**What and who**
- A floor-standing touch-screen tester, with an artificial finger that taps, draws and presses.
- Reliability labs at makers of touch modules need it, because hand tests don't repeat.
- 60 machines a year.

**Test ratings**
- Reach: 300 x 300 mm. Speed: 75 mm/s across, 50 mm/s up and down.
- Finger placed to within 0.05 mm.
- 250 taps a minute at 100 to 800 gf, up to 100,000 taps a day.
- A slow press of 100 N.

**Samples**
- Mostly 7-inch capacitive modules, 165 x 100 x 5 mm, whose depth varies by 3 mm either way. They must be quick to change.
- Also thin panels laid on the bare table, and devices up to 160 mm tall.

**Place and people**
- Within 1,100 mm wide, 1,000 mm deep and 1,950 mm high; 150 kg at most.
- Table 800 to 950 mm above the floor, for a standing operator who teaches points by hand.
- Lab floors can't be drilled. Standing free, it must bear a 250 N pull at any height.
- An emergency stop in reach. The head must not fall when power goes.

**Connections**
- 220 V, 50 Hz with earth, by an IEC 60320 C14 inlet.
- Shop air at 0.6 MPa, by 8 mm tube.

**Making**
- The maker builds test machines. It has machining, sheet-metal, welding and assembly shops, and regular suppliers of castings, mouldings, forgings, extrusions, printed parts, gears, heat treatment, coatings and electronics.

## Design

## What the finger asks of the frame

Three loads matter. Tapping and drawing put 800 gf, 7.8 N, on the tip. The slow press puts 100 N on tip and table. The 250 N pull tries to tip the machine.

The press sizes the structure, while the 0.05 mm sizes the drives. At 250 taps a minute, each tap has 0.24 s.

## Layout: what moves and what stands

| Choice | Taken | Alternative | Why it loses |
|---|---|---|---|
| Frame | two columns and a bridge | one column with an arm | a column 302 mm off the middle sees 100 N at up to 454 mm: 45 N m sideways |
| Front to back | the table moves | the bridge moves | columns, bridge, X and Z would all travel, on two feet 604 mm apart |
| Drive | ball screw, lead 10 mm | belt, 60 mm a turn | a full motor step is 0.3 mm, against 0.05 mm |
| Tapping | air cylinder in the finger | the Z axis taps | 8 mm down and up at 50 mm/s takes 0.32 s |

The 350 mm deep table sweeps 350 + 308 = 658 mm, which fits the 794 mm deck. Its edges pass the columns with 25 mm to spare, so a finger isn't trapped there.

The columns are 60 x 90 mm slotted profiles, 643 mm long. Their hollows carry the cables down. Four M8 bolts from below and two dowels hold each on the 15.88 mm deck.

Alone, the bridge plate would twist enough under the press to move the tip about 0.4 mm forward. So a 76.2 x 50.8 x 6.35 mm tube, 500 mm long, is screwed to its back. The closed section is about ten times as stiff; with the plate's bare ends, the tip moves an estimated 0.035 + 0.054 = 0.09 mm. The tube stops 22 mm short of the columns, where a key must reach the chain's nuts.

With feet under the legs, a forward pull of 230 N at the bridge, or 180 N at the top of Z, would lift the rear pair. The stand sits 50 mm back, which leaves 102 mm of toe room in front. Centring it would gain 131 x 9.81 x 0.05 / 1.747 = 37 N at the top of Z, still too little. So four welded steel arms, 70 x 12 mm, carry the feet out to the corners, 860 mm apart both ways, and the toe room stays between them. The feet must stand over 250 x 1.747 / (137 x 9.81) = 0.33 m from the centre of gravity. With table and head at their worst it is an estimated 0.39 m, which bears 137 x 9.81 x 0.39 / 1.747 = 300 N at the top of Z.

## One module, three times

X, Y and Z share one channel section, carriage, motor housing and end plate. Two 12 mm rails run either side of a 16 mm screw. The carriage's wings come out through side slits, so a rigid lid covers the screw.

- **X and Y:** lead 10 mm, so 75 mm/s is 450 rpm. The 1.9 N m motor gives 2π x 1.9 x 0.9 / 0.010 = 1,070 N at standstill, and about half at speed. Moving about 10 kg at 0.75 m/s² and dragging the finger takes some 14 N plus guide friction.
- **Z:** lead 5 mm, so 50 mm/s is 600 rpm. The 1.0 N m motor gives 1,130 N at standstill; the press needs 100 N. A ball screw runs back under load, so this motor has a power-off brake. The head, about 3.5 kg, asks 0.03 N m of it.
- **Thrust:** two 7001 angular-contact bearings at the motor end. The tail bearing floats.
- **Rails:** the Y blocks have the worst case, a press at a corner of the reach, 154 and 153 mm off the carriage's middle. The blocks stand 56 and 48 mm apart, so one carries 25 + 138 + 159 = 322 N. Blocks of this size are rated in kilonewtons.

Each axis has 308 mm (Z 200 mm) between polyurethane buffers, and slotted photo switches 2 mm before them. There are no encoders.

## A finger that taps at 1 N and presses at 100 N

The finger is a 4 mm hardened rod in two ball bushes. Above it, a loose 7.99 mm piston runs in an 8 mm bore. A rubbing seal would blur a 1 N tap and wear at 100,000 strokes a day, so the gap itself seals. The price is a small steady leak and a need for clean air, hence the 0.3 µm filter.

The piston has 50 mm². At the working gap of 8 mm the return spring takes about 2 N, so 800 gf needs (7.8 + 2) / 50 = 0.2 MPa. A proportional regulator sets that.

For the press, the tip stays drawn in. The piston stops on the upper sleeve, and Z pushes at 1 mm/s. The holder hangs on a 200 N load cell and touches the hanger nowhere. The cell trims the air pressure and ends the press.

Capacitive screens need a grounded finger. The path runs through tip, rod, clip, spring, barrel and thumb screw to a lug on the holder. The same thumb screw releases the whole stylus, since air enters between two O-rings and no hose is attached.

## Holding samples

An acetal nest locates the module on its left and back walls. Two sprung jaws take depths from 96 to 106 mm. The table has M5 threads on a 50 mm grid for other fixtures. The nest keeps its own dowels, so the bare table is flat.

At Z's lower switch the drawn-in tip is 14.6 mm above the table. The hanger therefore has a second setting, 20 mm lower, for pressing panels laid on the table and for tapping them from 8 mm.

## Pieces at 60 machines a year

| Family | Material | Process and what it asks |
|---|---|---|
| Cabinet and stand skins | steel DC01, 1.52 mm | laser, fold, weld, powder coat; one gauge |
| Cover frames, soles, foot arms, stand top, tubes | mild steel S235 | laser or saw; frames thick enough for countersunk rivet nuts |
| Columns | aluminium 6063-T6 | sawn profile, ends milled square |
| Module bases and lids | aluminium 6063-T6 | extruded; three lengths of each section, about 100 m a year |
| Deck, table | aluminium 6061-T6 | routed plate, threads and dowel holes finished in a jig |
| Bridge plate, bridge tube | aluminium 6061-T6 | sawn flat bar and tube, milled and drilled |
| Hanger | mild steel S235 | milled from flat bar, blackened |
| Carriages, housings, end plates, holder | aluminium 6061-T6 | milled from the block |
| Stylus sleeves | brass C360 | turned, bore reamed |
| Piston; plunger | stainless 303; hardened shaft | turned and ground; shaft with turned ends |
| Nest, jaws | acetal | milled |
| Joystick cases | PA12 | nylon powder printing |

Motors, screws, rails, bearings, load cell, chain, air units and controls are bought, except a small interface board.

## Leads that follow the head

The Z motor, brake, switches, valve, air and force signal run through a chain above and behind the bridge plate, then down the right column. Its links turn 18° each at 34 mm pitch, a radius of 34 / (2 sin 9°) = 109 mm. The X motor's lead goes down the left column. Controls sit on one plate on the cabinet floor, behind side doors.

## Building and reaching it again

1. Weld and coat stand, cabinet and panel box. Bolt the cabinet to the stand through steel sleeves in the rubber strips.
2. Wire the mounting plate on the bench and lower it in before the deck closes the top.
3. Build each module on the bench, all but its lid.
4. Fit columns to deck and deck to subframe. Then add Y, bridge plate, X, adapter and Z, each on dowels. The bridge tube goes on before X covers its screws.
5. Fit chain, table, nest, head and panel, then calibrate.

With its end plate off, a lid slides out from under the load and bares the coupling's key holes.

## Check against the brief

| Target | Verdict |
|---|---|
| 300 x 300 mm reach | met: 304 mm between switches |
| 75 and 50 mm/s | met: 450 and 600 rpm, with thrust to spare |
| 0.05 mm placement | before contact, to be tested; in contact, missed: 0.007 + 0.012 + 0.004 + 0.026 + 0.05 = 0.10 mm when drawing front to back at 800 gf, about 0.09 + 0.06 = 0.15 mm under the press |
| 250 taps a minute, 100 to 800 gf | to be tested |
| 100,000 taps a day | to be tested |
| 100 N press | to be tested; drive and guides have the margin |
| Module depth ±3 mm, quick change | met: sprung jaws, 96 to 106 mm |
| Bare panels | met, with the hanger at its lower setting for pressing and for taps from 8 mm: the tip can then go 20 - 14.6 = 5.4 mm below the table's top |
| 160 mm tall devices | met: 210 mm under the raised tip, 190 mm at the lower setting |
| Size | 1,040 x 940 x 1,747 mm as drawn, within the limits; to be checked again with the guard |
| 150 kg | an estimated 137 kg as drawn; to be checked again, as guard, bridge and hanger have only 13 kg between them |
| Table height; teaching by hand | height met: 854 mm, within 800 to 950; teaching still open: a joystick box stands at each front corner of the deck, but the guard and the safe creeping thrust must be designed first |
| 250 N pull | met by estimate as drawn: 300 N at the top of Z; to be worked out again with the guard; mass and centre of gravity to be checked on the first machine |
| Stop in reach; head held | stop met: front mushroom button, 677 mm above the floor; head not shown yet: the Z brake must hold 0.03 N m, and its rated torque must be specified before release |
| Mains and air | met: C14 inlet, 8 mm plug |

These weak spots stay open:

- **Tipping.** The 300 N rests on an estimated mass and centre of gravity, so its margin is needed until the machine is weighed. The feet reach 95 mm past the cabinet's sides, where someone may trip over them. They need a bright marking, which isn't in the model yet, and the labs must be asked whether they can keep the sides clear.
- **Twist.** The bridge still twists enough under the press to move the tip an estimated 0.09 mm forward, and 0.007 mm at 800 gf. The hanger, free for 242 mm, bends the same way. In aluminium that would be 0.17 mm under the press, so it is steel (206,000 N/mm² x 12,700 mm⁴): 100 x 32 x 242 x 191 / (206,000 x 12,700) = 0.06 mm under the press, 0.004 mm at 800 gf. Drawing also bends the finger an estimated 0.05 mm. Front to back, a drag of about 0.8 x 7.8 = 6.2 N adds 0.09 x 6.2 x 454 / (100 x 203) = 0.012 mm of twist, and 6.2 x (320³ - 78³) / (3 x 206,000 x 12,700) = 0.026 mm in the hanger. The placement target can only hold before contact. To hold it in contact too, the finger's rod must become thicker, the hanger deeper and the bridge stiffer, first at its bare ends, as its 0.09 mm under the press is over 0.05 mm by itself. All three are to be sized by their summed deflection. A thicker rod needs larger ball bushes and a new nose round them, and a heavier rod lands harder. The guides give as well, so the tip's shift under the press must still be measured.
- **Light taps** may overshoot by up to 1 N, which would double a 100 gf setting. They must start nearer the glass and land slower, with a gap and a flow valve setting to be found by test.
- **Open loop.** A stalled motor loses its place until it homes again, and nothing notices. Either the PLC must check the place against the limit switches during a run, or the motors need encoders; which, has to be settled before release.
- **No guard.** The table moves in the open with 500 to 1,070 N behind it, so the lab needs its own risk assessment. That alone protects no hand: table and head need an interlocked guard, and this need is missed. With it open, they may only creep while a joystick is held, at a thrust too low to injure. Drivers set by switches couldn't lower their current in use, so these take it from the PLC over RS-485. Still to be worked out are that thrust, how the safety relay makes sure of it, and the guard's panels, door and switches.

The model that follows has no guard, safe creeping thrust, thicker rod, deeper hanger or stiffer bridge ends yet. I won't release it until all five are designed, the feet's marking is added, the Z brake's torque is specified and the check for stalled motors is settled; tap gap and flow valve are only settings and can wait for the first machine.

design.py (build123d, millimetres) builds the pieces and their assembly, and ends with product, the parts list, where each made piece names the folder of its shop programs. Its other words: bodies: what moves as one, the first standing still; joins: how the copies of a body hold; joints: a tree, each at 0 in the pose drawn; stops: copies that meet at the end of a range; loops: pins that close a linkage; couples: gears, screws, belts and cables; springs: their two ends; cables: drawn only; order: each copy with the way it comes from, and how far; show: about six seconds of the product at work; carries: the load of its use; yearly: how many are made in a year; spec: the ratings, loads, sizes and flows of such a product; drives: what moves each axis; tools: tool points with their payload; tolerances: datums, sizes and fits that matter, by piece. Part 1 of 4:

FILE: design.py
"""5610 touch screen click and marking tester: an XYZ gantry with a tapping stylus on a desk cabinet."""
import functools
import itertools
import math
from typing import NamedTuple

from build123d import *


RIGHT, LEFT, BACK, FRONT, UP, DOWN = (1, 0, 0), (-1, 0, 0), (0, 1, 0), (0, -1, 0), (0, 0, 1), (0, 0, -1)
ORIGIN, BOTH = (0, 0, 0), (-1, 1)
STANDING = (Align.CENTER, Align.CENTER, Align.MIN)


def grid(xs, ys, zs):
    """Every point with one of these x, y and z."""
    return list(itertools.product(*(v if isinstance(v, (tuple, list, range)) else (v,) for v in (xs, ys, zs))))


def pair(half, middle=0):
    return middle - half, middle + half


# ---- Stock and threads
THIN, SHEET, THICK = 0.91, 1.52, 3.04
BEND_R, THICK_BEND_R = 2, 3.5
PITCH = {3: 0.5, 4: 0.7, 5: 0.8, 6: 1, 8: 1.25, 16: 2}
CLEAR = {3: 3.4, 4: 4.5, 5: 5.5, 6: 6.6, 8: 9, 16: 17.5}
COUNTERBORE = {3: 6, 4: 7.5, 5: 9.5, 6: 11}
COUNTERSINK = {5: 11.2}
THREAD = {3: 7.5, 4: 9, 5: 12.5}  # depths of blind threads
WING_THREAD, MOTOR_THREAD, END_THREAD = 11, 8.2, 12
DOWEL_D, DOWEL_L, DOWEL_HOLE, DOWEL_PRESS_D, DOWEL_PLASTIC_D = 4, 12, 8, 3.97, 3.9  # ISO 2338 m6
DOWEL_FIT_D, DOWEL_FIT_DEPTH, DOWEL_SLOT_L = 4.03, 5, 6  # of each pair of dowels, one enters a hole and the other a slot
RIVET_NUT = {4: (6, 4, 10.5), 6: (9, 5, 14)}  # hole, plain length, length
LEAD_IN = 0.4
LOCK_WASHER = {4: (4.3, 7, 0.5), 5: (5.3, 9, 0.6), 8: (8.4, 13, 0.8)}  # serrated safety washers, hidden under the heads: bore, outside, thickness

# ---- Cabinet; its holes are measured from its underside
CAB_W, CAB_D, CAB_H, CAB_Z = 750, 800, 262, 498
INNER_W, INNER_D = CAB_W - 2 * SHEET, CAB_D - 2 * SHEET
PANEL_GAP = 1
DOOR_W, DOOR_H, DOOR_Y, DOOR_Z = 490, 207, -40, 129
DOOR_SCREWS = [*grid(pair(230), pair(96), 0), (0, -96, 0)]
DOOR_FRAME, DOOR_WAY = (520, 214), (444, 176)
FRONT_PLATE_W, FRONT_PLATE_H, FRONT_PLATE_Z = 284, 202, 131
FRONT_PLATE_SCREWS = grid(pair(136), pair(95), 0)
FRONT_FRAME, FRONT_WAY = (314, 210), (254, 172)
PAN_DEPTH = 20
SWITCH_PAN, SWITCH_PAN_X, SWITCH_PAN_Z = (134, 87), 278, 179
STOP_X, ISOLATOR_X, OPERATOR_HOLE = -38, 26, 22.3  # IEC 60947-5-1 mounting hole
ISOLATOR_SCREWS, ISOLATOR_THREAD, STOP_TRAVEL = grid(pair(18), pair(18), 0), 8.2, 4
SOCKET_PAN, SOCKET_PAN_Y, SOCKET_PAN_Z = (108, 139), 287, 106
DATA_UP, AIR_UP, INLET_UP = 35, 5, -38
INLET_CUTOUT, INLET_SCREWS = (27.5, 31.5), grid(pair(18), 0, 0)  # IEC 60320 C14 with fuse drawer
GLAND_Z, GLAND_HOLE, GLAND_H, CONDUIT_D = 214, 20.5, 35, 18.5
TUBE, TUBE_WALL, TUBE_R = 25.4, 1.6, 3  # subframe
CROSS_TUBE_L, CROSS_TUBE_Y = INNER_W - 2 * TUBE, (-(INNER_D - TUBE) / 2, 120, (INNER_D - TUBE) / 2)
DECK_SCREW_X = pair(200)
FAN_AT, FAN_SCREWS = (-220, 130), grid(pair(35.75), pair(35.75), 0)  # 80 mm fan
AIR_SET_AT, REGULATOR_AT, AIR_SCREWS = (220, 92), (80, 92), grid(pair(14), 0, 0)  # the filter regulator hangs outside the rear wall
AIR_OUT, SERVICE_HOLE_D, WALL_WAY_D = 24, 11.5, 14
AIR_WAYS, FLOOR_WAY = [(-62, 0, 0), (62, 0, 0), (45, 45, 0)], (220, 384, 0)  # air in, air out, pressure switch; the stand's earth lead
EARTH_STUDS, DOOR_STUD, STUD_FLANGE, LUG_T = grid(320, (235, 205), 0), (0, -70, 0), 0.8, 0.8  # the inlet's earth has the first stud to itself
TIE_D, TIE_H = 10, 8.5
VENTS, VENT_PITCH, VENT_COUNT = grid(pair(315), -330, 0), 12, 9

# ---- Stand
STAND_Y, LEG_X, LEG_W, LEG_D = 50, 347, 74, 484
RUNNER_L, RUNNER_Z, TOE_H = 696, 62, 81
TOE_L = (RUNNER_L - LEG_D) / 2 - SHEET
STAND_TOP_D, STAND_TOP_T, DAMPER_W, DAMPER_T, DAMPER_X = 640, 3.42, 110, 6, 317
LEG_TOP = CAB_Z - DAMPER_T - STAND_TOP_T
KNEE_Z, KNEE_D = 125, 74
FOOT_X, FOOT_Y, FOOT_D = pair(430), pair(430), 80
ARM_L, ARM_W, ARM_T, ARM_WAY = 233, 70, 12, (83, 180)  # the arms carry the feet out past the legs' corners, against tipping
ARM_HOLE = ((ARM_L - ARM_W) / 2, 0, 0)
STAND_BOLT_X, STAND_BOLT_Y = 280, pair(280)
SLEEVE_D, SLEEVE_PLAY, STAND_STUD_AT = 18, 0.5, (160, 350)  # the bolts clamp steel on steel, through sleeves in the rubber

# ---- Deck, columns, bridge
DECK_W, DECK_D, DECK_T = 744, 794, 15.88
DECK_UNDER = CAB_Z + CAB_H
DECK_Z = DECK_UNDER + DECK_T
COLUMN_W, COLUMN_D, COLUMN_L, COLUMN_X, COLUMN_Y = 60, 90, 643, 302, 191
SLOT_PITCH, SLOT_W, SLOT_LIP, SLOT_ROOM, SLOT_DEPTH = 30, 8.2, 2.2, 16.5, 9  # 30 series, slot 8
COLUMN_CORES = grid(pair(SLOT_PITCH / 2), pair(SLOT_PITCH), 0)
COLUMN_DOWELS = grid(0, pair(40), 0)
COLUMN_TOP = DECK_Z + COLUMN_L
COLUMN_THREAD = 17
STRIP_L, SHORT_STRIP_L = 540, 400
CABLE_WAY_D = 34
BRIDGE_L, BRIDGE_H, BRIDGE_T, BRIDGE_Z = 2 * COLUMN_X + COLUMN_W, 101.6, 15.875, 1368
BRIDGE_Y = COLUMN_Y - COLUMN_D / 2 - BRIDGE_T
BRIDGE_BOLTS = grid([s * x for s in BOTH for x in pair(SLOT_PITCH / 2, COLUMN_X)], (-38, 0, 38), 0)
BRIDGE_SPARES = grid(pair(COLUMN_X + SLOT_PITCH / 2), pair(19), 0)
BRIDGE_DOWELS, BRIDGE_DOWEL_AT = grid(pair(COLUMN_X), 0, -BRIDGE_T), (0, -COLUMN_D / 2, BRIDGE_Z - DECK_Z)  # in the plate, in a column
BRIDGE_SINK, DECK_SINK = 8, 6.5
BRIDGE_TUBE = 500, 76.2, 50.8, 6.35  # length, height, depth, wall; it ends short of the nuts under the chain tray
TUBE_SCREWS = grid((-235, -80, 80, 235), pair(26), 0)

# ---- Linear modules: x runs from the motor's flange, y across, z up from the underside
BASE_W, BASE_H, FLOOR, BASE_WALL = 94, 36, 9, 4.5
LID_W, LID_FLAT, LID_EDGE, LID_SHOULDER, LID_TOP, LID_T = 84, 50, 44, 52, 64, 2.5
LID_UNDER = LID_TOP - LID_T
AXIS_H, SCREW_D = 40, 16
FLANGE_T, CAP_X, CORE_W = 12, 70, 48
HOUSING_L = CAP_X - 0.4  # the bearings stand proud, so that the cap always clamps them
END_T, END_BOSS, BOSS_FIT = 10, 10, 0.04
MOTOR_W, MOTOR_L, BRAKE_MOTOR_L, MOTOR_EAR, PILOT_D, PILOT_DEPTH = 57, 76, 82, 5, 38.1, 3  # NEMA 23
MOTOR_PITCH = 47.14  # NEMA 23
HOOD_L, BRAKE_HOOD_L = 34, 62
MOTOR_SCREWS = grid(0, pair(MOTOR_PITCH / 2), pair(MOTOR_PITCH / 2, AXIS_H))
ROOM_D, ROOM_L, SHOULDER_D = 34, 50, 24  # coupling room
FIXED_BEARING, TAIL_BEARING = (12, 28, 8), (10, 26, 8)  # 7001 and 6000
SEAT_X = CAP_X - 2 * FIXED_BEARING[2]
SPACER_BORE, SPACER_D, SPACER_L, LOCK_NUT_T = 12.1, 16, 5, 8
COUPLING_X, COUPLING_L, SHAFT_X = 9.5, 30, 26
HUB_SCREW_X, HUB_SCREW_Y, KEY_HOLE_D = pair(9.5, COUPLING_L / 2), 8, 5.5
KEY_HOLES = grid([COUPLING_X + x for x in HUB_SCREW_X], HUB_SCREW_Y, LID_UNDER)
TAIL_SHOULDER = 19  # from the module's end
CAP_D, CAP_T, CAP_BORE, CAP_CIRCLE = 42, 4, 24, 35
CAP_SCREWS = [*grid(pair(CAP_CIRCLE / 2), 0, CAP_T), *grid(0, pair(CAP_CIRCLE / 2), CAP_T)]
HOUSING_CAP_HOLES = [(HOUSING_L, x, AXIS_H + y) for x, y, _ in CAP_SCREWS]
HOUSING_SCREWS, HOUSING_DOWELS = grid((22, 60), pair(17), FLOOR), grid(41, pair(17), FLOOR)
LID_SCREW_Y, LID_SCREW_X = pair(18.5), 62
HOUSING_LID_HOLES, END_LID_HOLES = grid(LID_SCREW_X, LID_SCREW_Y, LID_UNDER), grid(-END_BOSS / 2, LID_SCREW_Y, LID_UNDER)
END_SCREWS = grid(END_T, (-27.5, 0, 27.5), FLOOR / 2)
END_COVER, END_COVER_Z, END_COVER_SCREWS = (58, 40), 36, [(-19, 6, 0), (19, -6, 0)]
END_COVER_HOLES = [(END_T, x, END_COVER_Z + y) for x, y, _ in END_COVER_SCREWS]
RAIL_Y, RAIL_W, RAIL_H, RAIL_PITCH, RAIL_SEAT, LONG_RAIL_L, SHORT_RAIL_L = pair(28), 12, 8, 25, 3.5, 405, 295  # MGN12
BED_Z, BED_W, BED_R = FLOOR - 1, RAIL_W + 1, 4.5  # milled beds: each rail lies against its inner flank, the end plate's boss between two
BLOCK_X, BLOCK_L, BLOCK_W, BLOCK_H = pair(24), 45.4, 27, 13  # MGN12H
BLOCK_HOLES, BLOCK_THREAD = grid(pair(10), pair(10), BLOCK_H), 3.5
CARRIAGE_L, CARRIAGE_W, BELLY_W, HUMP_W, HUMP_TOP = 110, 106, 82, 46, 59
CARRIAGE_UNDER, WING_UNDER, WING_ROOT, WING_TOP, WING_T = BED_Z + BLOCK_H, 37, 43, 69, 10
WING_SCREWS = grid((-48, 0, 48), pair((CARRIAGE_W - WING_T) / 2), 0)
WING_DOWELS = grid(14, pair((CARRIAGE_W - WING_T) / 2), 0)
NOTCH_W, NOTCH_L, NOTCH_R = 55, 10, 8.5  # the carriage's tail reaches past the end plate's boss
WING_SINK, BLOCK_SCREW_SEAT = 4.5, CARRIAGE_UNDER + 17
BLOCK_SCREWS = [(x + dx, y + dy, BLOCK_SCREW_SEAT) for x, y, _ in grid(BLOCK_X, RAIL_Y, 0) for dx, dy, _ in BLOCK_HOLES]
NUT_D, NUT_L, SHORT_NUT_L, NUT_FLANGE_D, NUT_FLANGE_T, NUT_FLATS, NUT_CIRCLE = 28, 47, 40, 48, 10, 40, 38  # DIN 69051 form B
NUT_SCREWS = grid(pair(NUT_CIRCLE / 2 * math.cos(math.pi / 4)), pair(NUT_CIRCLE / 2 * math.sin(math.pi / 4)), 0)
CARRIAGE_NUT_HOLES = [(-CARRIAGE_L / 2, x, AXIS_H + y) for x, y, _ in NUT_SCREWS]
SCREW_WAY_D = 20
FLAG_SCREW_X, FLAG_SCREW_Z = pair(26.5), 57
FLAG_W, FLAG_TIP, OVERRUN = 8, 24, 2  # the flag's edge trips a switch this far before the buffers
SENSOR_SCREW_X, SENSOR_Z, SENSOR_TAB, SENSOR_OUT = pair(9.5), 14, 3.8, 13.4
BUFFER_D, BUFFER_T, BUFFER_Y, BUFFER_UP, STOP_BLOCK = 12.7, 3.5, 34.2, 20, (12.7, 15.875, 27)
MOUNT_Y, MOUNT_SINK = pair(14.5), 5.5

# ---- Head
HEAD_X = -72
ADAPTER_W, ADAPTER_UP, ADAPTER_DOWN, ADAPTER_T = 110, 75, 82, 9.53
HEAD_PLATE_W, HEAD_PLATE_T = 108, 7.94
Z_BACK, Z_TOP, HEAD_Z = BRIDGE_Y - WING_TOP - ADAPTER_T, 1665, 1281
HANGER_W, HANGER_T, HANGER_L, HANGER_Z = 38.1, 15.875, 370, 984
HANGER_Y = Z_BACK - WING_TOP - HEAD_PLATE_T - HANGER_T
HANGER_SCREW_X, HANGER_PITCH, HANGER_FIRST, HANGER_SINK = pair(11.5), 20, 278, 7
HANGER_HOLES = [(x, HANGER_FIRST + k * HANGER_PITCH, 0) for k in range(5) for x in HANGER_SCREW_X]
HANGER_SCREWS = HANGER_HOLES[:8]  # the top pair is used when the hanger is set one step lower
HEAD_PLATE_HOLES = [(HEAD_Z - HANGER_Z - y + HANGER_PITCH, x, 0) for x, y, _ in HANGER_HOLES]
HANGER_DOWELS = grid(0, (252, 332), 0)
HEAD_PLATE_DOWELS = [(HEAD_Z - HANGER_Z - y, x, 0) for x, y, _ in HANGER_DOWELS]
KEYWAY_Y = HANGER_DOWELS[0][1], HANGER_DOWELS[1][1] + HANGER_PITCH  # its ends stop on the dowels at the two settings
HOLDER_W, HOLDER_D, HOLDER_H, STYLUS_OUT, CLAMP_UP = 36, 40, 33, 24, 15
# The holder hangs on a load cell and touches the hanger nowhere
CELL_W, CELL_Y, CELL_Z, CELL_BLOCK, CELL_GAP, CELL_THREAD = 16, (0.5, 18.5), (-11, 14), 7, 0.5, 6
CELL_SCREW_Y, CELL_ROOM_W = pair(4.5, sum(CELL_Y) / 2), CELL_W + 2 * CELL_GAP
CELL_SCREWS, CELL_LEAD, CELL_LEAD_D = grid(0, CELL_SCREW_Y, -HANGER_T), (-5.5, sum(CELL_Y) / 2, CELL_Z[0]), 4
HOLDER_ROOM, HANGER_ROOM = (21, 2.5), (24, 4.5)  # height and corner radius of the cell's pockets
HOLDER_SCREWS, HOLDER_SINK = grid(-HOLDER_W / 2, CELL_SCREW_Y, CELL_Z[1] - CELL_BLOCK / 2), 4.5
GROUND_SCREW, GROUND_THREAD = (-HOLDER_W / 2, 22, 18), 8.5
PORT, PORT_THREAD, PASSAGE_D, PORT_WAY_W = (0, 27, CELL_GAP), 5.5, 2, 12  # M5 air port in the holder's flat back

# ---- Stylus, measured from the barrel's lower end
STYLUS_Y, STYLUS_Z = HANGER_Y - STYLUS_OUT, 955
BARREL_D, BARREL_FIT, COLLAR_D, COLLAR_T = 15, 0.04, 18, 4
COLLAR_Z = HANGER_Z + HOLDER_H - STYLUS_Z
BARREL_L, PORT_Z = COLLAR_Z + COLLAR_T, HANGER_Z + PORT[1] - STYLUS_Z
DIMPLE_D, DIMPLE_PILOT, DIMPLE_DEPTH, DIMPLE_DRAW = 3.6, 1.5, 1.5, 0.3  # it lies above the thumb screw's axis, so the point draws the collar down
DIMPLE = ((BARREL_D - BARREL_FIT) / 2, 0, HANGER_Z + CLAMP_UP + DIMPLE_DRAW - STYLUS_Z)
THUMB_L, THUMB_POINT = 20, 1
BORE_D, BORE_FLOOR, BORE_REAMED, ROD_WAY_D, VENT_D, VENT_Z = 8, 14, 26, 4.5, 1.5, 27
PLUG_D, PLUG_L, PLUG_NOSE_D, PLUG_PIP = 10, 6, 7.5, (3, 0.5)  # M10 x 1
SEAL_CORD, SEAL_SEAT_D, SEAL_SEAT_DEPTH = 1, 12.6, 0.8  # the stem seats on metal and squeezes its O-ring by 20%
GROOVE_Z, GROOVE_D, GROOVE_W = pair(3, PORT_Z), BARREL_D - 2 * SEAL_SEAT_DEPTH, 1.3  # two O-rings seal the port in the holder
PLUG_THREAD, PLUG_HOLE, PLUG_RELIEF = 7.5, 9, (8.5, 1.5)
STEM_L, STEM_FOOT, STEM_FOOT_D, STEM_D, STEM_TOP_D = 79, 2, 14, 11, 9.5
TAP_STROKE, TAP_GAP = 15, 8  # at work the sample ends the stroke, not the stop
FERRULE_D, FERRULE_L, FERRULE_NOSE_D, FERRULE_NOSE_L = 12, 25, 8, 6
SPIGOT_D, SPIGOT_L, FERRULE_THREAD, SOCKET_THREAD = 10.6, 12, 7, 9  # M12 x 1; the spigot seats on the floor of the barrel's socket
BUSH_D, BUSH_L, BUSH_FLOOR, BUSH_FLOAT = 8, 12, -22, 0.1  # LM4
BUSH_SPACER_D, BUSH_SPACER_L = BUSH_D - 0.2, SPIGOT_L - BUSH_FLOOR - 2 * BUSH_L - BUSH_FLOAT
TIP_D, TIP_L, TIP_Z = 11.5, 14.5, -26
ROD_D, ROD_TOP, STUD_L, STUD_RELIEF = 4, 45, 5, (2.2, 0.9)  # M3 stud
CLIP, CLIP_Z, CLIP_GROOVE_W = (3.2, 7, 0.6), 43, 0.7  # DIN 6799
PISTON_FIT, PISTON_L = 0.01, 10  # ground to h5 for a bore reamed to H6; the gap is its seal
PISTON_TOP = ROD_TOP + PISTON_L
SPRING_D, SPRING_WIRE, SPRING_L, SPRING_FREE, SPRING_COILS = 5.5, 0.4, CLIP_Z - BORE_FLOOR, 46, 23
BUMPER = (6, 7.6, SPRING_L - TAP_STROKE)
COLLAR_FLATS, STEM_FLATS, FERRULE_FLATS, ROD_FLATS = (16, COLLAR_T), (8, 6), (11, 12), (3.2, STUD_L + 3.5)  # spanner size, length from the end

# ---- Table and sample, measured from the table's top
TABLE_W, TABLE_D, TABLE_T, TABLE_Y = 494, 350, 9.53, -111  # it passes the columns with 25 of room for a finger
TABLE_Z = DECK_Z + WING_TOP + TABLE_T
TABLE_SCREWS = [(y, x, 0) for x, y, _ in WING_SCREWS]
TABLE_DOWELS = [(y, -x, -TABLE_T) for x, y, _ in WING_DOWELS]
TABLE_HOLES = grid(range(-225, 226, 50), range(-150, 151, 50), 0)
NEST_W, NEST_D, NEST_H, LEDGE_W, LEDGE_H, NEST_PLAY = 188, 150, 25, 6, 4, 0.5
SAMPLE_W, SAMPLE_D, SAMPLE_T, POCKET_DEPTH, POCKET_R = 165, 100, 5, 4, 4.5  # a 7-inch module
JAW_X, JAW_PIN_Z = pair(53), 15
JAW_W, JAW_L, JAW_H, JAW_LIP, JAW_R, JAW_PLAY = 25.6, 24, 16, 6, 5, 0.2
JAW_OPENS, JAW_SHUTS, JAW_RELIEF = 6, 4, 0.5  # the sprung jaws take samples 96 to 106 deep
JAW_PIN_D, JAW_PIN_L, JAW_PIN_SINK, JAW_PIN_HOLE, JAW_PIN_MOUTH = 5, 50, 4, 4.9, 8
JAW_PINS, JAW_AXIS = grid(JAW_X, -NEST_D / 2, JAW_PIN_Z), (0, -JAW_LIP, JAW_PIN_Z - NEST_H + JAW_H)
JAW_SOCKET_D, JAW_SOCKET_L = 7.5, 14
JAW_SPRING_D, JAW_SPRING_WIRE, JAW_SPRING_L, JAW_SPRING_FREE, JAW_SPRING_COILS = 7, 0.7, JAW_OPENS + JAW_SOCKET_L, 33, 12  # 10 N each
POCKET_X, POCKET_Y = (-SAMPLE_W / 2, 88), (-SAMPLE_D / 2 - JAW_LIP - JAW_OPENS, SAMPLE_D / 2)  # the left and back walls locate the sample
JAW_WAY_Y = POCKET_Y[0], POCKET_Y[0] + JAW_OPENS + JAW_L + JAW_SHUTS
POCKET_CORNERS = grid((POCKET_X[0] + 2.5, POCKET_X[1] - 2.5), POCKET_Y[1] - 2.5, NEST_H)  # reliefs
FINGER_W, FINGER_DEPTH, FINGER_R, FINGER_Y = 30, 12, 8.5, ((-72, -35), (35, 90))  # the rear notch also lets the flex tail out
NEST_DOWELS = grid(pair(75), 25, 0)
SIDE_CLAMP_W, SIDE_CLAMP_T, SIDE_CLAMP_SINK = 47, 9.53, 5.5
SIDE_CLAMP_HEEL, SIDE_CLAMP_RELIEF = 6, 0.4
SIDE_CLAMP_SCREWS = grid(125 - NEST_W / 2, pair(50), SIDE_CLAMP_T)

# ---- Cable chain
LINK_PITCH, LINK_W, LINK_H, LINK_PLATE, LINK_PLAY, LINK_PIN = 34, 36, 24, 2.2, 0.2, 6
LINKS_FIXED, LINKS_STRAIGHT, LINKS_BENT = 5, 9, 10
LINK_TURN = 180 / LINKS_BENT
CHAIN_X, CHAIN_Y, CHAIN_Z = 238, 170, COLUMN_TOP + THICK + LINK_H / 2
CHAIN_END_L, CHAIN_FOOT, CHAIN_END_SCREWS = 26, 2.5, grid(20, pair(7), 0)
TRAY_FROM, TRAY_RIM = 72, 22


def chain_pins():
    """Each pin of the chain, with the slope of the link that starts there."""
    x, z, slope, pins = CHAIN_X, CHAIN_Z, 180, []
    for turn in [0] * LINKS_STRAIGHT + [LINK_TURN] * LINKS_BENT + [0]:
        slope -= turn
        pins.append(Location((x, CHAIN_Y, z), (0, -slope, 0)))
        x, z = x + LINK_PITCH * math.cos(math.radians(slope)), z + LINK_PITCH * math.sin(math.radians(slope))
    return pins


*LINKS, CHAIN_END = chain_pins()
# The chain bracket is measured from the middle of the Z module's back, level with the top of its shelf.
SHELF_Z = CHAIN_END.position.Z - LINK_H / 2
SHELF_X, SHELF_W, SHELF_L = 58, 22, 136
SHELF_ROOT, SHELF_TAPER = 70, (14, 96)
SHELF_HOLES = [(SHELF_X, CHAIN_Y - Z_BACK + y, 0) for _, y, _ in CHAIN_END_SCREWS]
BRACKET_SCREWS = grid(pair(34), THICK, -24)
VALVE_AT, VALVE_L, VALVE_T, VALVE_H, VALVE_SCREWS = (74, THICK, -17), 52, 17, 20, grid(pair(12), 0, 0)

# ---- Control panel, measured from the middle of its face
BOX_W, BOX_H, BOX_D, BOX_R, BOX_Z = 238, 272, 120, 20, 1291
BOX_X, BOX_Y = COLUMN_X + COLUMN_W / 2 + BOX_W / 2, COLUMN_Y + COLUMN_D / 2 - BOX_D
BOX_SEAM_X, BOX_SEAM = 60, 0.4
BOX_BOLTS = grid(-BOX_W / 2, pair(85), pair(SLOT_PITCH, BOX_Y - COLUMN_Y))
DOUBLER, DOUBLER_Z = (200, 110), -59
BOX_BACK_SCREWS, BOX_RIM = grid(pair(107), pair(100), 0), 20
HMI, HMI_T, HMI_UP, HMI_CUTOUT, HMI_DEPTH, SCREEN = (194, 144), 6, 37, (186, 132), 30, (152, 86)
GLASS, HMI_CLIPS, CLIP_SCREW = (164, 99), pair(60), (0, 4.5, -SHEET - 16)
LABEL, LABEL_UP = (228, 92), -83

# ---- Joystick boxes, measured from the middle of the base's top
POD_W, POD_D, POD_X, POD_Y, POD_R, POD_BASE_T = 116, 165, 326, -282, 3, 12.7
POD_LOW, POD_HIGH, POD_SLOPE, POD_WALL = 26, 46, (-8, 10), 3
STICK_AT, BUTTON_AT = (-22, 46, POD_HIGH), (35, 46, POD_HIGH)
POD_SCREWS, POD_SINK = grid(pair(51), pair(75.5), 0), 5
POD_MOUNTS, POD_WAY, POD_WAY_D = grid(0, pair(55), 0), (0, 10, 0), 12

# ---- Mounting plate, measured from the middle of its top
PLATE_W, PLATE_D, PLATE_Y, PLATE_LIFT = 520, 470, -133, 10
PLATE_Z = CAB_Z + PLATE_LIFT + SHEET
PLATE_SCREWS = grid(pair(250), (-225, -5, 225), 0)
STANDOFF_D, CLINCH_D = {3: 4.2, 4: 7.1}, 5.4
DUCT_L, DUCT_W, DUCT_H, DUCT_Y, DUCT_WALL, DUCT_PITCH = 500, 60, 60, 50, 1.5, 20
DUCT_SCREWS = grid(pair(200), 0, 0)
DIN_L, DIN_Y, DIN_W, DIN_H, DIN_SCREWS = 480, 170, 35, 7.5, grid((-230, 0, 230), 0, 0)  # EN 60715
DIN_UNITS = {  # place along the rail, width, length, height
    "Control supply": (-215, 40, 100, 92), "Terminal strip": (-145, 90, 50, 42), "Force transmitter": (-82, 22.5, 90, 100), "PLC": (10, 150, 90, 75),
    "Safety relay": (110, 22.5, 99, 114), "Contactor": (155, 45, 77, 86), "Breaker": (205, 36, 80, 70),
}
DRIVERS, DRIVER_SCREWS, DRIVER_H = grid((-220, -160, -100), -110, 0), grid(0, pair(56), 0), 86
SUPPLY_AT, SUPPLY, SUPPLY_SCREWS = (115, -120, 0), (115, 215, 30), grid(pair(25), pair(75), 0)
FILTER_AT, FILTER_SCREWS = (215, -70, 0), grid(pair(27), 0, 0)
EARTH_BAR_AT, EARTH_BAR_SCREWS, EARTH_WAYS = (-10, -30, 0), grid(pair(45), 0, 0), range(-35, 36, 10)
BOARD_AT, BOARD, BOARD_T, BOARD_SCREWS = (-10, -120, 8 - SHEET), (100, 70), 1.6, grid(pair(45), pair(30), 0)
BOARD_PLUGS = {  # middles of the connectors
    "supply": (-32, 27), "plc": (-2, 27), "enable": (30, 27), "valve": (42, 10), "brake": (42, -10),
    **{f"switch {k}": (-32.5 + 13 * k, -28) for k in range(6)},
}


def shifted(points, by):
    return [tuple(a + b for a, b in zip(p, by)) for p in points]


def at(point, way=UP, x=None):
    """The place at a point with z along a way."""
    return Location(Plane(origin=point, z_dir=way, x_dir=x or (BACK if way in (LEFT, RIGHT) else RIGHT)))


def wall_at(point, way):
    """The place on an upright face: z along the way, y upward."""
    return at(point, way, tuple(Vector(UP).cross(Vector(way))))


class Module(NamedTuple):
    """One ball screw module. first and drawn: the carriage's middle at the motor's end of its travel, and as drawn."""
    name: str
    length: float
    lead: float
    first: float
    travel: float
    drawn: float
    rail: float
    side: int
    mounts: tuple
    place: Location

    @property
    def end(self):
        return self.length - END_T

    @property
    def middle(self):
        return self.first + self.travel / 2

    @property
    def rail_holes(self):
        spans = self.rail // RAIL_PITCH - (self.rail % RAIL_PITCH < 15)
        return [RAIL_PITCH * (k - spans / 2) for k in range(spans + 1)]

    @property
    def rail_screws(self):
        return grid([self.middle + x for x in self.rail_holes], RAIL_Y, BED_Z)

    @property
    def mount_screws(self):
        return grid(self.mounts, MOUNT_Y, 0)

    @property
    def dowels(self):
        return grid((self.mounts[0], self.mounts[-1]), 0, 0)

    @property
    def buffers(self):
        faces = zip(pair((self.travel + CARRIAGE_L) / 2 + BUFFER_T, self.middle), (RIGHT, LEFT))
        return [self.place * at((x, y, FLOOR + BUFFER_UP), way) for x, way in faces for y in pair(BUFFER_Y)]

    @property
    def stop_blocks(self):
        """Where the travel runs right to the end plate, that carries the buffers itself."""
        ends = pair((self.travel + CARRIAGE_L + STOP_BLOCK[0]) / 2 + BUFFER_T, self.middle)
        return grid([x for x in ends if x < self.end], pair(BUFFER_Y), FLOOR)

    @property
    def sensors(self):
        return grid(pair((self.travel + FLAG_W) / 2 - OVERRUN, self.middle), self.side * BASE_W / 2, SENSOR_Z)

    @property
    def sensor_screws(self):
        return [(x + dx, y, z) for x, y, z in self.sensors for dx in SENSOR_SCREW_X]

    @property
    def lid_screws(self):
        return grid((LID_SCREW_X, self.end - END_BOSS / 2), LID_SCREW_Y, LID_TOP)

    @property
    def bracket_screws(self):
        return [(Z_TOP - SHELF_Z - z, x, FLOOR) for x, _, z in BRACKET_SCREWS if self.name == "Z"]

    @property
    def outward(self):
        return 0, self.side, 0

    @property
    def carriage(self):
        return self.place * Pos(self.drawn, 0, 0)

    @property
    def motor(self):
        return self.place * at((0, 0, AXIS_H), RIGHT, (0, 0, -self.side))

    @property
    def flag(self):
        return self.carriage * wall_at((0, self.side * CARRIAGE_W / 2, FLAG_SCREW_Z), self.outward)

    def on_axis(self, x):
        return self.place * at((x, 0, AXIS_H), RIGHT)

    def way(self, local):
        return tuple(round(v) for v in (self.place * Pos(local)).position - self.place.position)

    def seen_from(self, place, points):
        return [tuple(round(v, 3) for v in (place.inverse() * self.place * Pos(p)).position) for p in points]


X_MOTOR, Y_MOTOR, XY_TRAVEL, Z_TRAVEL, Z_LENGTH = -298, 300, 308, 200, 500  # X and Y: 300 of work, 304 between the switches
Z_FIRST = Z_LENGTH - END_T - BUFFER_T - CARRIAGE_L / 2 - Z_TRAVEL  # at the lower switch the tip is 11 below the sample's face, and a tap reaches the table
X_AXIS = Module("X", 590, 10, 146, XY_TRAVEL, HEAD_X - X_MOTOR, LONG_RAIL_L, 1, (100, 298, 496), at((X_MOTOR, BRIDGE_Y, BRIDGE_Z), FRONT, RIGHT))
Y_AXIS = Module("Y", 650, 10, 212, XY_TRAVEL, Y_MOTOR - TABLE_Y, LONG_RAIL_L, -1, (100, 320, 540), at((0, Y_MOTOR, DECK_Z), UP, FRONT))
Z_AXIS = Module("Z", Z_LENGTH, 5, Z_FIRST, Z_TRAVEL, Z_TOP - HEAD_Z, SHORT_RAIL_L, -1, (232, 302), at((HEAD_X, Z_BACK, Z_TOP), FRONT, DOWN))
MODULES = (X_AXIS, Y_AXIS, Z_AXIS)

# ---- Where the groups stand
CABINET, DECK, PLATE = Pos(0, 0, CAB_Z), Pos(0, 0, DECK_Z), Pos(0, PLATE_Y, PLATE_Z)
FRONT_WALL, REAR_WALL = wall_at((0, -INNER_D / 2, CAB_Z), FRONT), wall_at((0, CAB_D / 2, CAB_Z), FRONT)
DOORS = [wall_at((s * INNER_W / 2, DOOR_Y, CAB_Z + DOOR_Z), (s, 0, 0)) for s in BOTH]
FRONT_PLATE = FRONT_WALL * Pos(0, FRONT_PLATE_Z, 0)
SWITCHES = wall_at((SWITCH_PAN_X, PAN_DEPTH - CAB_D / 2, CAB_Z + SWITCH_PAN_Z), FRONT)
SOCKETS = wall_at((CAB_W / 2 - PAN_DEPTH, SOCKET_PAN_Y, CAB_Z + SOCKET_PAN_Z), RIGHT)
FAN, REGULATOR = (REAR_WALL * Pos(*p, SHEET) for p in (FAN_AT, REGULATOR_AT))
AIR_SET = wall_at((AIR_SET_AT[0], CAB_D / 2, CAB_Z + AIR_SET_AT[1]), BACK)
COLUMNS = [Pos(s * COLUMN_X, COLUMN_Y, DECK_Z) for s in BOTH]
BRIDGE = wall_at((0, BRIDGE_Y, BRIDGE_Z), FRONT)
ADAPTER = X_AXIS.carriage * Pos(0, 0, WING_TOP + ADAPTER_T)
HEAD_PLATE = Z_AXIS.carriage * Pos(0, 0, WING_TOP + HEAD_PLATE_T)
HANGER = wall_at((HEAD_X, HANGER_Y, HANGER_Z), FRONT)
STYLUS, TABLE = Pos(HEAD_X, STYLUS_Y, STYLUS_Z), Pos(0, TABLE_Y, TABLE_Z)
BRACKET = Pos(HEAD_X, Z_BACK, SHELF_Z)
VALVE = BRACKET * wall_at(VALVE_AT, BACK)
BOX = wall_at((BOX_X, BOX_Y, BOX_Z), FRONT)
PODS = [Pos(s * POD_X, POD_Y, DECK_Z + POD_BASE_T) for s in BOTH]
GLANDS = [at((CAB_W / 2, SOCKET_PAN_Y, CAB_Z + GLAND_Z), RIGHT), at((BOX_X, BOX_Y + BOX_D / 2, BOX_Z - BOX_H / 2), DOWN)]
SLOTS = [*(((x, s * COLUMN_D / 2, 0), (0, s, 0)) for s in BOTH for x in pair(SLOT_PITCH / 2)),
         *(((s * COLUMN_W / 2, y, 0), (s, 0, 0)) for s in BOTH for y in (-SLOT_PITCH, 0, SLOT_PITCH))]
SLOT_PLACES = [at(point, UP, tuple(-v for v in way)) for point, way in SLOTS]  # x points into the column

# ---- Holes of the deck and the mounting plate
DECK_SCREWS = [(x, y, 0) for y in CROSS_TUBE_Y for x in DECK_SCREW_X]
DECK_COLUMN_WAYS = grid(pair(COLUMN_X), COLUMN_Y, 0)
DECK_COLUMN_BOLTS = [p for middle in DECK_COLUMN_WAYS for p in shifted(COLUMN_CORES, middle)]
DECK_COLUMN_DOWELS = [shifted(COLUMN_DOWELS, middle) for middle in DECK_COLUMN_WAYS]
DECK_POD_SCREWS = [p for x in pair(POD_X) for p in shifted(POD_MOUNTS, (x, POD_Y, 0))]
DECK_POD_WAYS = shifted(grid(pair(POD_X), POD_Y, 0), POD_WAY)
DECK_Y_WAY, DECK_Y_WAY_D, DECK_EARTH = (-95, 300, 0), 22, (240, 290, 0)
PLATE_NUTS = [*shifted(DIN_SCREWS, (0, DIN_Y, 0)), *shifted(DUCT_SCREWS, (0, DUCT_Y, 0)), *shifted(FILTER_SCREWS, FILTER_AT),
              *shifted(EARTH_BAR_SCREWS, EARTH_BAR_AT), *(p for driver in DRIVERS for p in shifted(DRIVER_SCREWS, driver))]
BOARD_POSTS = shifted(BOARD_SCREWS, (*BOARD_AT[:2], 0))


# ================================================================ Features

def block(x, y, z, mode=Mode.ADD):
    """A box between two x, two y and two z."""
    with Locations((sum(x) / 2, sum(y) / 2, sum(z) / 2)):
        Box(abs(x[1] - x[0]), abs(y[1] - y[0]), abs(z[1] - z[0]), mode=mode)


def bosses(points, way, d, length, mode=Mode.ADD):
    if points:
        with Locations(*[at(p, way) for p in points]):
            Cylinder(d / 2, length, align=STANDING, mode=mode)


def holes(points, way, d, depth):
    bosses(points, way, d, depth, Mode.SUBTRACT)


def tapped(points, way, size, depth):
    """Blind threads, drilled two pitches deeper."""
    holes(points, way, size, depth)
    holes(points, way, size - PITCH[size], depth + 2 * PITCH[size])


def counterbored(points, way, size, through, sink):
    holes(points, way, CLEAR[size], through)
    holes(points, way, COUNTERBORE[size], sink)


def countersunk(points, way, hole, d):
    with Locations(*[at(p, way) for p in points]):
        Cone(d / 2, hole / 2, (d - hole) / 2, align=STANDING, mode=Mode.SUBTRACT)


def rivet_nut_holes(points, size, depth):
    d = RIVET_NUT[size][0]
    holes(points, DOWN, d, depth)
    countersunk(points, DOWN, d, d + 1)


def blind_holes(points, way, d, depth):
    """Holes that end in the drill's point."""
    holes(points, way, d, depth)
    with Locations(*[at(p, way) * Pos(0, 0, depth) for p in points]):
        Cone(d / 2, 0, 0.3 * d, align=STANDING, mode=Mode.SUBTRACT)


def seat(point, way, d, depth):
    """A fitting bore with its lead-in."""
    holes([point], way, d, depth)
    countersunk([point], way, d, d + 2 * LEAD_IN)


def slot_outline(middle, along, way, length, more=0):
    """A slot for a dowel, in the face that is entered along a way."""
    with BuildSketch(Plane(middle, along, way)) as sketch:
        SlotOverall(length + 2 * more, DOWEL_FIT_D + 2 * more)
    return sketch.sketch


def dowel_slot(middle, along, way, length):
    extrude(slot_outline(middle, along, way, length), DOWEL_FIT_DEPTH, mode=Mode.SUBTRACT)
    extrude(slot_outline(middle, along, way, length, LEAD_IN), LEAD_IN, taper=45, mode=Mode.SUBTRACT)


def locating_holes(points, way):
    """For a pair of dowels: a reamed hole, and a slot that points at it and takes up the error of their pitch."""
    hole, slot = points
    blind_holes([hole], way, DOWEL_FIT_D, DOWEL_FIT_DEPTH)
    countersunk([hole], way, DOWEL_FIT_D, DOWEL_FIT_D + 2 * LEAD_IN)
    dowel_slot(slot, Vector(slot) - Vector(hole), way, DOWEL_SLOT_L)


def pocket_outline(x, y, z, r):
    """A rectangle between two x and two y, with round corners, at a height."""
    with BuildSketch(Plane.XY.offset(z)) as sketch, Locations((sum(x) / 2, sum(y) / 2)):
        RectangleRounded(abs(x[1] - x[0]), abs(y[1] - y[0]), r)
    return sketch.sketch


def spanner_flats(flats, end, inward):
    """Two flats on a turned piece, from its end at that height."""
    size, length = flats
    for s in BOTH:
        block((s * size / 2, s * size), pair(size), (end, end + inward * length), Mode.SUBTRACT)


def circles(points, d):
    """Holes in the sketch that is open."""
    with Locations(*[p[:2] for p in points]):
        Circle(d / 2, mode=Mode.SUBTRACT)


def symmetric(half):
    """An outline from its right half."""
    return [*half, *((-x, y) for x, y in reversed(half) if x)]


def outline(points):
    with BuildSketch() as sketch:
        Polygon(*points, align=None)
    return sketch.sketch


def turned(points, mode=Mode.ADD):
    """Revolves an outline of (radius, z) about z."""
    revolve(Plane.XZ * outline(points), Axis.Z, mode=mode)


def along_x(points, start, end, mode=Mode.ADD):
    """Extrudes an outline of (y, z)."""
    extrude(Plane.YZ.offset(start) * outline(points), end - start, dir=RIGHT, mode=mode)


def hexagon(flats, start, end, mode=Mode.ADD):
    with BuildSketch(Plane.XY.offset(start)) as sketch:
        RegularPolygon(flats / 2, 6, major_radius=False)
    extrude(sketch.sketch, end - start, mode=mode)


def flange(corner, inward, upward, width, height, t=SHEET, r=BEND_R):
    """A bend of 90 degrees with its flange; corner is the middle of the outer edge, were it sharp."""
    with BuildSketch(Plane(corner, inward, Vector(inward).cross(Vector(upward)))) as section:
        with BuildLine():
            CenterArc((r + t, r + t), r + t, 180, 90)
            CenterArc((r + t, r + t), r, 180, 90)
            Line((r + t, 0), (r + t, t))
            Polyline((0, r + t), (0, height), (t, height), (t, r + t))
        make_face()
    extrude(section.sketch, width / 2, both=True)


def flat_plate(size, t, r, screws=(), d=0):
    """A flat piece from z = 0 to t, with round corners and screw holes."""
    with BuildPart() as part:
        with BuildSketch():
            RectangleRounded(*size, r)
            if screws:
                circles(screws, d)
        extrude(amount=t)
    return part.part


def cover_frame(size, r, screws, window):
    """The frame behind a cover, with holes for its M4 rivet nuts."""
    with BuildPart() as part:
        with BuildSketch():
            RectangleRounded(*size, r)
            RectangleRounded(*window, 5, mode=Mode.SUBTRACT)
        extrude(amount=THICK)
        rivet_nut_holes(shifted(screws, (0, 0, THICK)), 4, THICK)
    return part.part


# ================================================================ Stand

def make_leg_skin():
    half, toe, height, bend, relief = LEG_D / 2, RUNNER_L / 2 - SHEET, LEG_TOP - RUNNER_Z, BEND_R + SHEET, 2
    with BuildPart() as part:
        with BuildSketch():
            Polygon((-toe, 0), (toe, 0), (toe, TOE_H), (half - bend, TOE_H), (half - bend, height), (-half, height), (-half, TOE_H), (-toe, TOE_H), align=None)
            with Locations((half - bend, TOE_H + relief / 2)):
                SlotOverall(2 * relief, relief, mode=Mode.SUBTRACT)
        extrude(amount=SHEET)
        flange((half, (TOE_H + relief + height) / 2, 0), LEFT, UP, height - TOE_H - relief, LEG_W - SHEET)
    return part.part


def make_toe_cap():
    with BuildPart() as part:
        with BuildSketch(Plane.XZ):
            Circle(LEG_W / 2)
            Circle(LEG_W / 2 - SHEET, mode=Mode.SUBTRACT)
            Rectangle(LEG_W, LEG_W, align=(Align.CENTER, Align.MAX), mode=Mode.SUBTRACT)
        extrude(amount=TOE_L / 2, both=True)
    return part.part


def make_toe_end():
    with BuildPart() as part:
        with BuildSketch():
            with BuildLine():
                Polyline((-LEG_W / 2, TOE_H), (-LEG_W / 2, 0), (LEG_W / 2, 0), (LEG_W / 2, TOE_H))
                CenterArc((0, TOE_H), LEG_W / 2, 0, 180)
            make_face()
        extrude(amount=SHEET)
    return part.part


def make_sole():
    with BuildPart() as part:
        with BuildSketch():
            Rectangle(LEG_W - 2 * SHEET, RUNNER_L - 2 * SHEET)
            circles([ORIGIN], 8)  # vents the welded leg
        extrude(amount=THICK)
    return part.part


def make_foot_arm():
    return flat_plate((ARM_L, ARM_W), ARM_T, 20, [ARM_HOLE], CLEAR[16])


def make_knee_panel():
    width = 2 * LEG_X - LEG_W
    with BuildPart() as part:
        block(pair(width / 2), (BEND_R + SHEET, LEG_TOP - KNEE_Z), (0, SHEET))
        flange(ORIGIN, BACK, UP, width, KNEE_D / 2)
    return part.part


def make_stand_top():
    with BuildPart() as part:
        with BuildSketch():
            RectangleRounded(2 * LEG_X + LEG_W, STAND_TOP_D, 3)
            with GridLocations(0, 330, 1, 2):
                RectangleRounded(510, 230, 20, mode=Mode.SUBTRACT)
            circles(grid(pair(STAND_BOLT_X), STAND_BOLT_Y, 0), CLEAR[8])
            circles([ORIGIN], 8)  # vents the welded knee box
        extrude(amount=STAND_TOP_T)
    return part.part


def make_damping_strip():
    return flat_plate((DAMPER_W, STAND_TOP_D - 20), DAMPER_T, 3, grid(STAND_BOLT_X - DAMPER_X, STAND_BOLT_Y, 0), SLEEVE_D + SLEEVE_PLAY)


# ================================================================ Cabinet

def make_tub():
    with BuildPart() as part:
        with BuildSketch():
            Rectangle(CAB_W - 2 * (BEND_R + SHEET), INNER_D)
            circles(shifted(grid(pair(STAND_BOLT_X), STAND_BOLT_Y, 0), (0, STAND_Y, 0)), CLEAR[8])
            circles(shifted(PLATE_SCREWS, (0, PLATE_Y, 0)), STANDOFF_D[4])
            circles(EARTH_STUDS, 4)
            circles([FLOOR_WAY], WALL_WAY_D)
            circles(shifted(SUPPLY_SCREWS, (SUPPLY_AT[0], PLATE_Y + SUPPLY_AT[1], 0)), SERVICE_HOLE_D)  # a key reaches the motor supply's screws
            with Locations(*VENTS), GridLocations(0, VENT_PITCH, 1, VENT_COUNT):
                SlotOverall(80, 5, mode=Mode.SUBTRACT)  # cooling air comes in here
        extrude(amount=SHEET)
        for s in BOTH:
            flange((s * CAB_W / 2, 0, 0), (-s, 0, 0), UP, INNER_D, CAB_H)
        with BuildSketch(Plane.YZ), Locations((DOOR_Y, DOOR_Z)):
            RectangleRounded(DOOR_W + 2 * PANEL_GAP, DOOR_H + 2 * PANEL_GAP, 3)
        extrude(amount=CAB_W, both=True, mode=Mode.SUBTRACT)
        with BuildSketch(Plane.YZ):
            with Locations((SOCKET_PAN_Y, SOCKET_PAN_Z)):
                Rectangle(*SOCKET_PAN)
            with Locations((SOCKET_PAN_Y, GLAND_Z)):
                Circle(GLAND_HOLE / 2)
        extrude(amount=CAB_W, mode=Mode.SUBTRACT)
    return part.part


def wall_outline():
    with BuildSketch() as sketch:
        Rectangle(CAB_W, CAB_H, align=(Align.CENTER, Align.MIN))
        fillet(sketch.vertices().group_by(Axis.Y)[0], BEND_R + SHEET)
    return sketch.sketch


def make_front_wall():
    with BuildPart() as part:
        extrude(wall_outline(), SHEET)
        with BuildSketch():
            with Locations((0, FRONT_PLATE_Z)):
                RectangleRounded(FRONT_PLATE_W + 2 * PANEL_GAP, FRONT_PLATE_H + 2 * PANEL_GAP, 2)
            with Locations((SWITCH_PAN_X, SWITCH_PAN_Z)):
                Rectangle(*SWITCH_PAN)
        extrude(amount=SHEET, mode=Mode.SUBTRACT)
    return part.part


def make_rear_wall():
    with BuildPart() as part:
        extrude(wall_outline(), SHEET)
        with BuildSketch():
            for row in range(-4, 5):  # fan grille
                with Locations((FAN_AT[0], FAN_AT[1] + 8 * row)):
                    SlotOverall(round(2 * math.sqrt(38 ** 2 - (8 * row) ** 2)), 5)
        extrude(amount=SHEET, mode=Mode.SUBTRACT)
        for middle, screws in ((FAN_AT, FAN_SCREWS), (AIR_SET_AT, AIR_SCREWS), (REGULATOR_AT, AIR_SCREWS)):
            holes(shifted(screws, (*middle, 0)), UP, CLEAR[4], SHEET)
        holes([(AIR_SET_AT[0] - x, AIR_SET_AT[1] + y, 0) for x, y, _ in AIR_WAYS], UP, WALL_WAY_D, SHEET)
    return part.part


def pan(width, height):
    """A folded tray with its floor's face at z = 0; its rim is welded behind a wall."""
    relief, gap = 1, 0.2
    with BuildSketch() as floor:
        Rectangle(width - 2 * BEND_R, height - 2 * BEND_R)
        with GridLocations(width - 2 * BEND_R, height - 2 * BEND_R, 2, 2):
            Circle(relief, mode=Mode.SUBTRACT)
    extrude(floor.sketch, -SHEET)
    for s in BOTH:
        flange((s * (width / 2 + SHEET), 0, -SHEET), (-s, 0, 0), UP, height - 2 * (BEND_R + relief), PAN_DEPTH)
        flange((0, s * (height / 2 + SHEET), -SHEET), (0, -s, 0), UP, width - 2 * (BEND_R + relief), PAN_DEPTH)
        block((s * width / 2, s * (width / 2 + SHEET)), pair(height / 2 - gap), (BEND_R + relief, PAN_DEPTH - SHEET))
        block(pair(width / 2 - gap), (s * height / 2, s * (height / 2 + SHEET)), (BEND_R + relief, PAN_DEPTH - SHEET))


def make_switch_pan():
    with BuildPart() as part:
        pan(*SWITCH_PAN)
        holes([(STOP_X, 0, 0)], DOWN, OPERATOR_HOLE, SHEET)
        holes([(ISOLATOR_X, 0, 0)], DOWN, 10, SHEET)
        holes(shifted(ISOLATOR_SCREWS, (ISOLATOR_X, 0, 0)), DOWN, CLEAR[3], SHEET)
    return part.part

def make_socket_pan():
    with BuildPart() as part:
        pan(*SOCKET_PAN)
        holes(grid(0, (DATA_UP, AIR_UP), 0), DOWN, 16.2, SHEET)
        block(pair(INLET_CUTOUT[0] / 2), pair(INLET_CUTOUT[1] / 2, INLET_UP), (-SHEET, 0), Mode.SUBTRACT)
        holes(shifted(INLET_SCREWS, (0, INLET_UP, 0)), DOWN, CLEAR[3], SHEET)
    return part.part


def make_side_door():
    return flat_plate((DOOR_W, DOOR_H), SHEET, 2, DOOR_SCREWS, CLEAR[4])


def make_door_frame():
    return cover_frame(DOOR_FRAME, 3, DOOR_SCREWS, DOOR_WAY)


def make_front_plate():
    return flat_plate((FRONT_PLATE_W, FRONT_PLATE_H), THIN, 1, FRONT_PLATE_SCREWS, CLEAR[4])


def make_front_frame():
    return cover_frame(FRONT_FRAME, 3, FRONT_PLATE_SCREWS, FRONT_WAY)


def square_tube(length):
    with BuildSketch(Plane.YZ) as section:
        RectangleRounded(TUBE, TUBE, TUBE_R)
        RectangleRounded(TUBE - 2 * TUBE_WALL, TUBE - 2 * TUBE_WALL, TUBE_R - TUBE_WALL, mode=Mode.SUBTRACT)
    extrude(section.sketch, length / 2, both=True)


def make_side_tube():
    with BuildPart() as part:
        square_tube(INNER_D)
    return part.part


def make_cross_tube():
    with BuildPart() as part:
        square_tube(CROSS_TUBE_L)
        rivet_nut_holes(grid(DECK_SCREW_X, 0, TUBE / 2), 6, TUBE_WALL)
    return part.part


def make_deck():
    with BuildPart() as part:
        with BuildSketch():
            RectangleRounded(DECK_W, DECK_D, 3)
            circles(DECK_COLUMN_WAYS, CABLE_WAY_D)
            circles(DECK_COLUMN_BOLTS, CLEAR[8])
            circles(DECK_POD_SCREWS, CLEAR[5])
            circles(DECK_POD_WAYS, POD_WAY_D)
            circles([DECK_Y_WAY], DECK_Y_WAY_D)
            circles([DECK_EARTH], 4)
            circles(Y_AXIS.seen_from(DECK, Y_AXIS.mount_screws), 5)
            circles(Y_AXIS.seen_from(DECK, Y_AXIS.dowels), DOWEL_PRESS_D)
        extrude(amount=-DECK_T)
        counterbored(DECK_SCREWS, DOWN, 6, DECK_T, DECK_SINK)
        for points in DECK_COLUMN_DOWELS:
            locating_holes(points, DOWN)
    return part.part


def make_mounting_plate():
    with BuildPart() as part:
        with BuildSketch():
            RectangleRounded(PLATE_W, PLATE_D, 4)
            circles([*PLATE_SCREWS, *shifted(SUPPLY_SCREWS, SUPPLY_AT)], CLEAR[4])
            circles(PLATE_NUTS, CLINCH_D)
            circles(BOARD_POSTS, STANDOFF_D[3])
        extrude(amount=-SHEET)
    return part.part


def make_interface_board():
    return flat_plate(BOARD, BOARD_T, 2, BOARD_SCREWS, 3.2)


# ================================================================ Bridge

def column_section():
    """60 x 90 profile with ten slots, four M8 cores, two webs for dowels and a hollow for the cables."""
    slot = [(0, SLOT_W / 2), (SLOT_LIP, SLOT_W / 2), (SLOT_LIP, SLOT_ROOM / 2), (5, SLOT_ROOM / 2), (SLOT_DEPTH, 4.25)]
    quarter = [(18.8, 5.2), (24, 10.5), (27.8, 10.5), (27.8, 19.5), (24, 19.5), (19.5, 24), (9, 24), (9, 32), (6.5, 34.5)]
    with BuildSketch() as section:
        RectangleRounded(COLUMN_W, COLUMN_D, 2)
        with Locations(*SLOT_PLACES):
            Polygon(*((x, -y) for x, y in slot), *reversed(slot), align=None, mode=Mode.SUBTRACT)
        Polygon(*symmetric([*((x, -y) for x, y in reversed(quarter)), *quarter]), align=None, mode=Mode.SUBTRACT)
        circles(COLUMN_CORES, 6.8)
    return section.sketch


def make_column():
    with BuildPart() as part:
        extrude(column_section(), COLUMN_L)
        holes(COLUMN_CORES, UP, 8, COLUMN_THREAD)
        holes(shifted(COLUMN_CORES, (0, 0, COLUMN_L)), DOWN, 8, COLUMN_THREAD)
        blind_holes(COLUMN_DOWELS, UP, DOWEL_PRESS_D, DOWEL_HOLE)
        blind_holes([BRIDGE_DOWEL_AT], BACK, DOWEL_PRESS_D, DOWEL_HOLE)
    return part.part


def make_bridge_plate():
    with BuildPart() as part:
        with BuildSketch():
            Rectangle(BRIDGE_L, BRIDGE_H)
            circles([*X_AXIS.seen_from(BRIDGE, X_AXIS.mount_screws), *BRIDGE_SPARES], 5)
            circles(X_AXIS.seen_from(BRIDGE, X_AXIS.dowels), DOWEL_PRESS_D)
        extrude(amount=-BRIDGE_T)
        counterbored(BRIDGE_BOLTS, DOWN, 6, BRIDGE_T, BRIDGE_SINK)
        counterbored(TUBE_SCREWS, DOWN, 4, BRIDGE_T, BRIDGE_SINK)
        locating_holes(BRIDGE_DOWELS, UP)
    return part.part


def make_bridge_tube():
    """Makes a closed box of the bridge, which keeps it from twisting; its front lies at z = 0."""
    length, height, depth, wall = BRIDGE_TUBE
    with BuildPart() as part:
        block(pair(length / 2), pair(height / 2), (-depth, 0))
        block(pair(length / 2), pair(height / 2 - wall), (wall - depth, -wall), Mode.SUBTRACT)
        holes(TUBE_SCREWS, DOWN, 4, wall)
    return part.part


def make_column_cap():
    with BuildPart() as part:
        with BuildSketch():
            RectangleRounded(COLUMN_W, COLUMN_D, 2)
            circles(COLUMN_CORES, CLEAR[8])
            circles([ORIGIN], CABLE_WAY_D)
        extrude(amount=THICK)
    return part.part


def make_chain_tray():
    """Caps the right column and carries the part of the chain that never lifts; the rest of the run bears itself."""
    ends, back = (TRAY_FROM - COLUMN_X, COLUMN_W / 2), COLUMN_D / 2 + 8
    with BuildPart() as part:
        block(ends, (-COLUMN_D / 2, back - THICK - THICK_BEND_R), (0, THICK))
        flange((sum(ends) / 2, back, 0), FRONT, UP, ends[1] - ends[0], TRAY_RIM, THICK, THICK_BEND_R)
        fillet(part.edges().filter_by(Axis.Z).group_by(Axis.Y)[0], 2)
        holes(COLUMN_CORES, UP, CLEAR[8], THICK)
        holes([ORIGIN], UP, CABLE_WAY_D, THICK)
        holes(shifted(CHAIN_END_SCREWS, (CHAIN_X - COLUMN_X, CHAIN_Y - COLUMN_Y, 0)), UP, CLEAR[4], THICK)
    return part.part


def make_chain_bracket():
    top, (left, right) = -THICK - THICK_BEND_R, pair(SHELF_W / 2, SHELF_X)
    middle, root = right - SHELF_ROOT / 2, right - SHELF_ROOT
    with BuildPart() as part:
        with BuildSketch(Plane.XZ):
            Polygon((-42, -52), (46, -52), (66, -26), (98, -26), (98, top - 2), (-42, top - 2), align=None)
            with Locations((middle, top)):
                Rectangle(SHELF_ROOT, 4, align=(Align.CENTER, Align.MAX))
        extrude(amount=-THICK)
        flange((middle, 0, 0), DOWN, BACK, SHELF_ROOT, SHELF_L, THICK, THICK_BEND_R)
        extrude(outline([(root, SHELF_TAPER[0]), (left, SHELF_TAPER[1]), (left, SHELF_L), (root, SHELF_L)]), THICK, dir=DOWN, mode=Mode.SUBTRACT)
        fillet(part.edges().filter_by(Axis.Z).group_by(Axis.Y)[-1], 4)
        holes(BRACKET_SCREWS, FRONT, CLEAR[4], THICK)
        holes(shifted(VALVE_SCREWS, VALVE_AT), FRONT, 3, THICK)
        holes(SHELF_HOLES, DOWN, CLEAR[4], THICK)
    return part.part
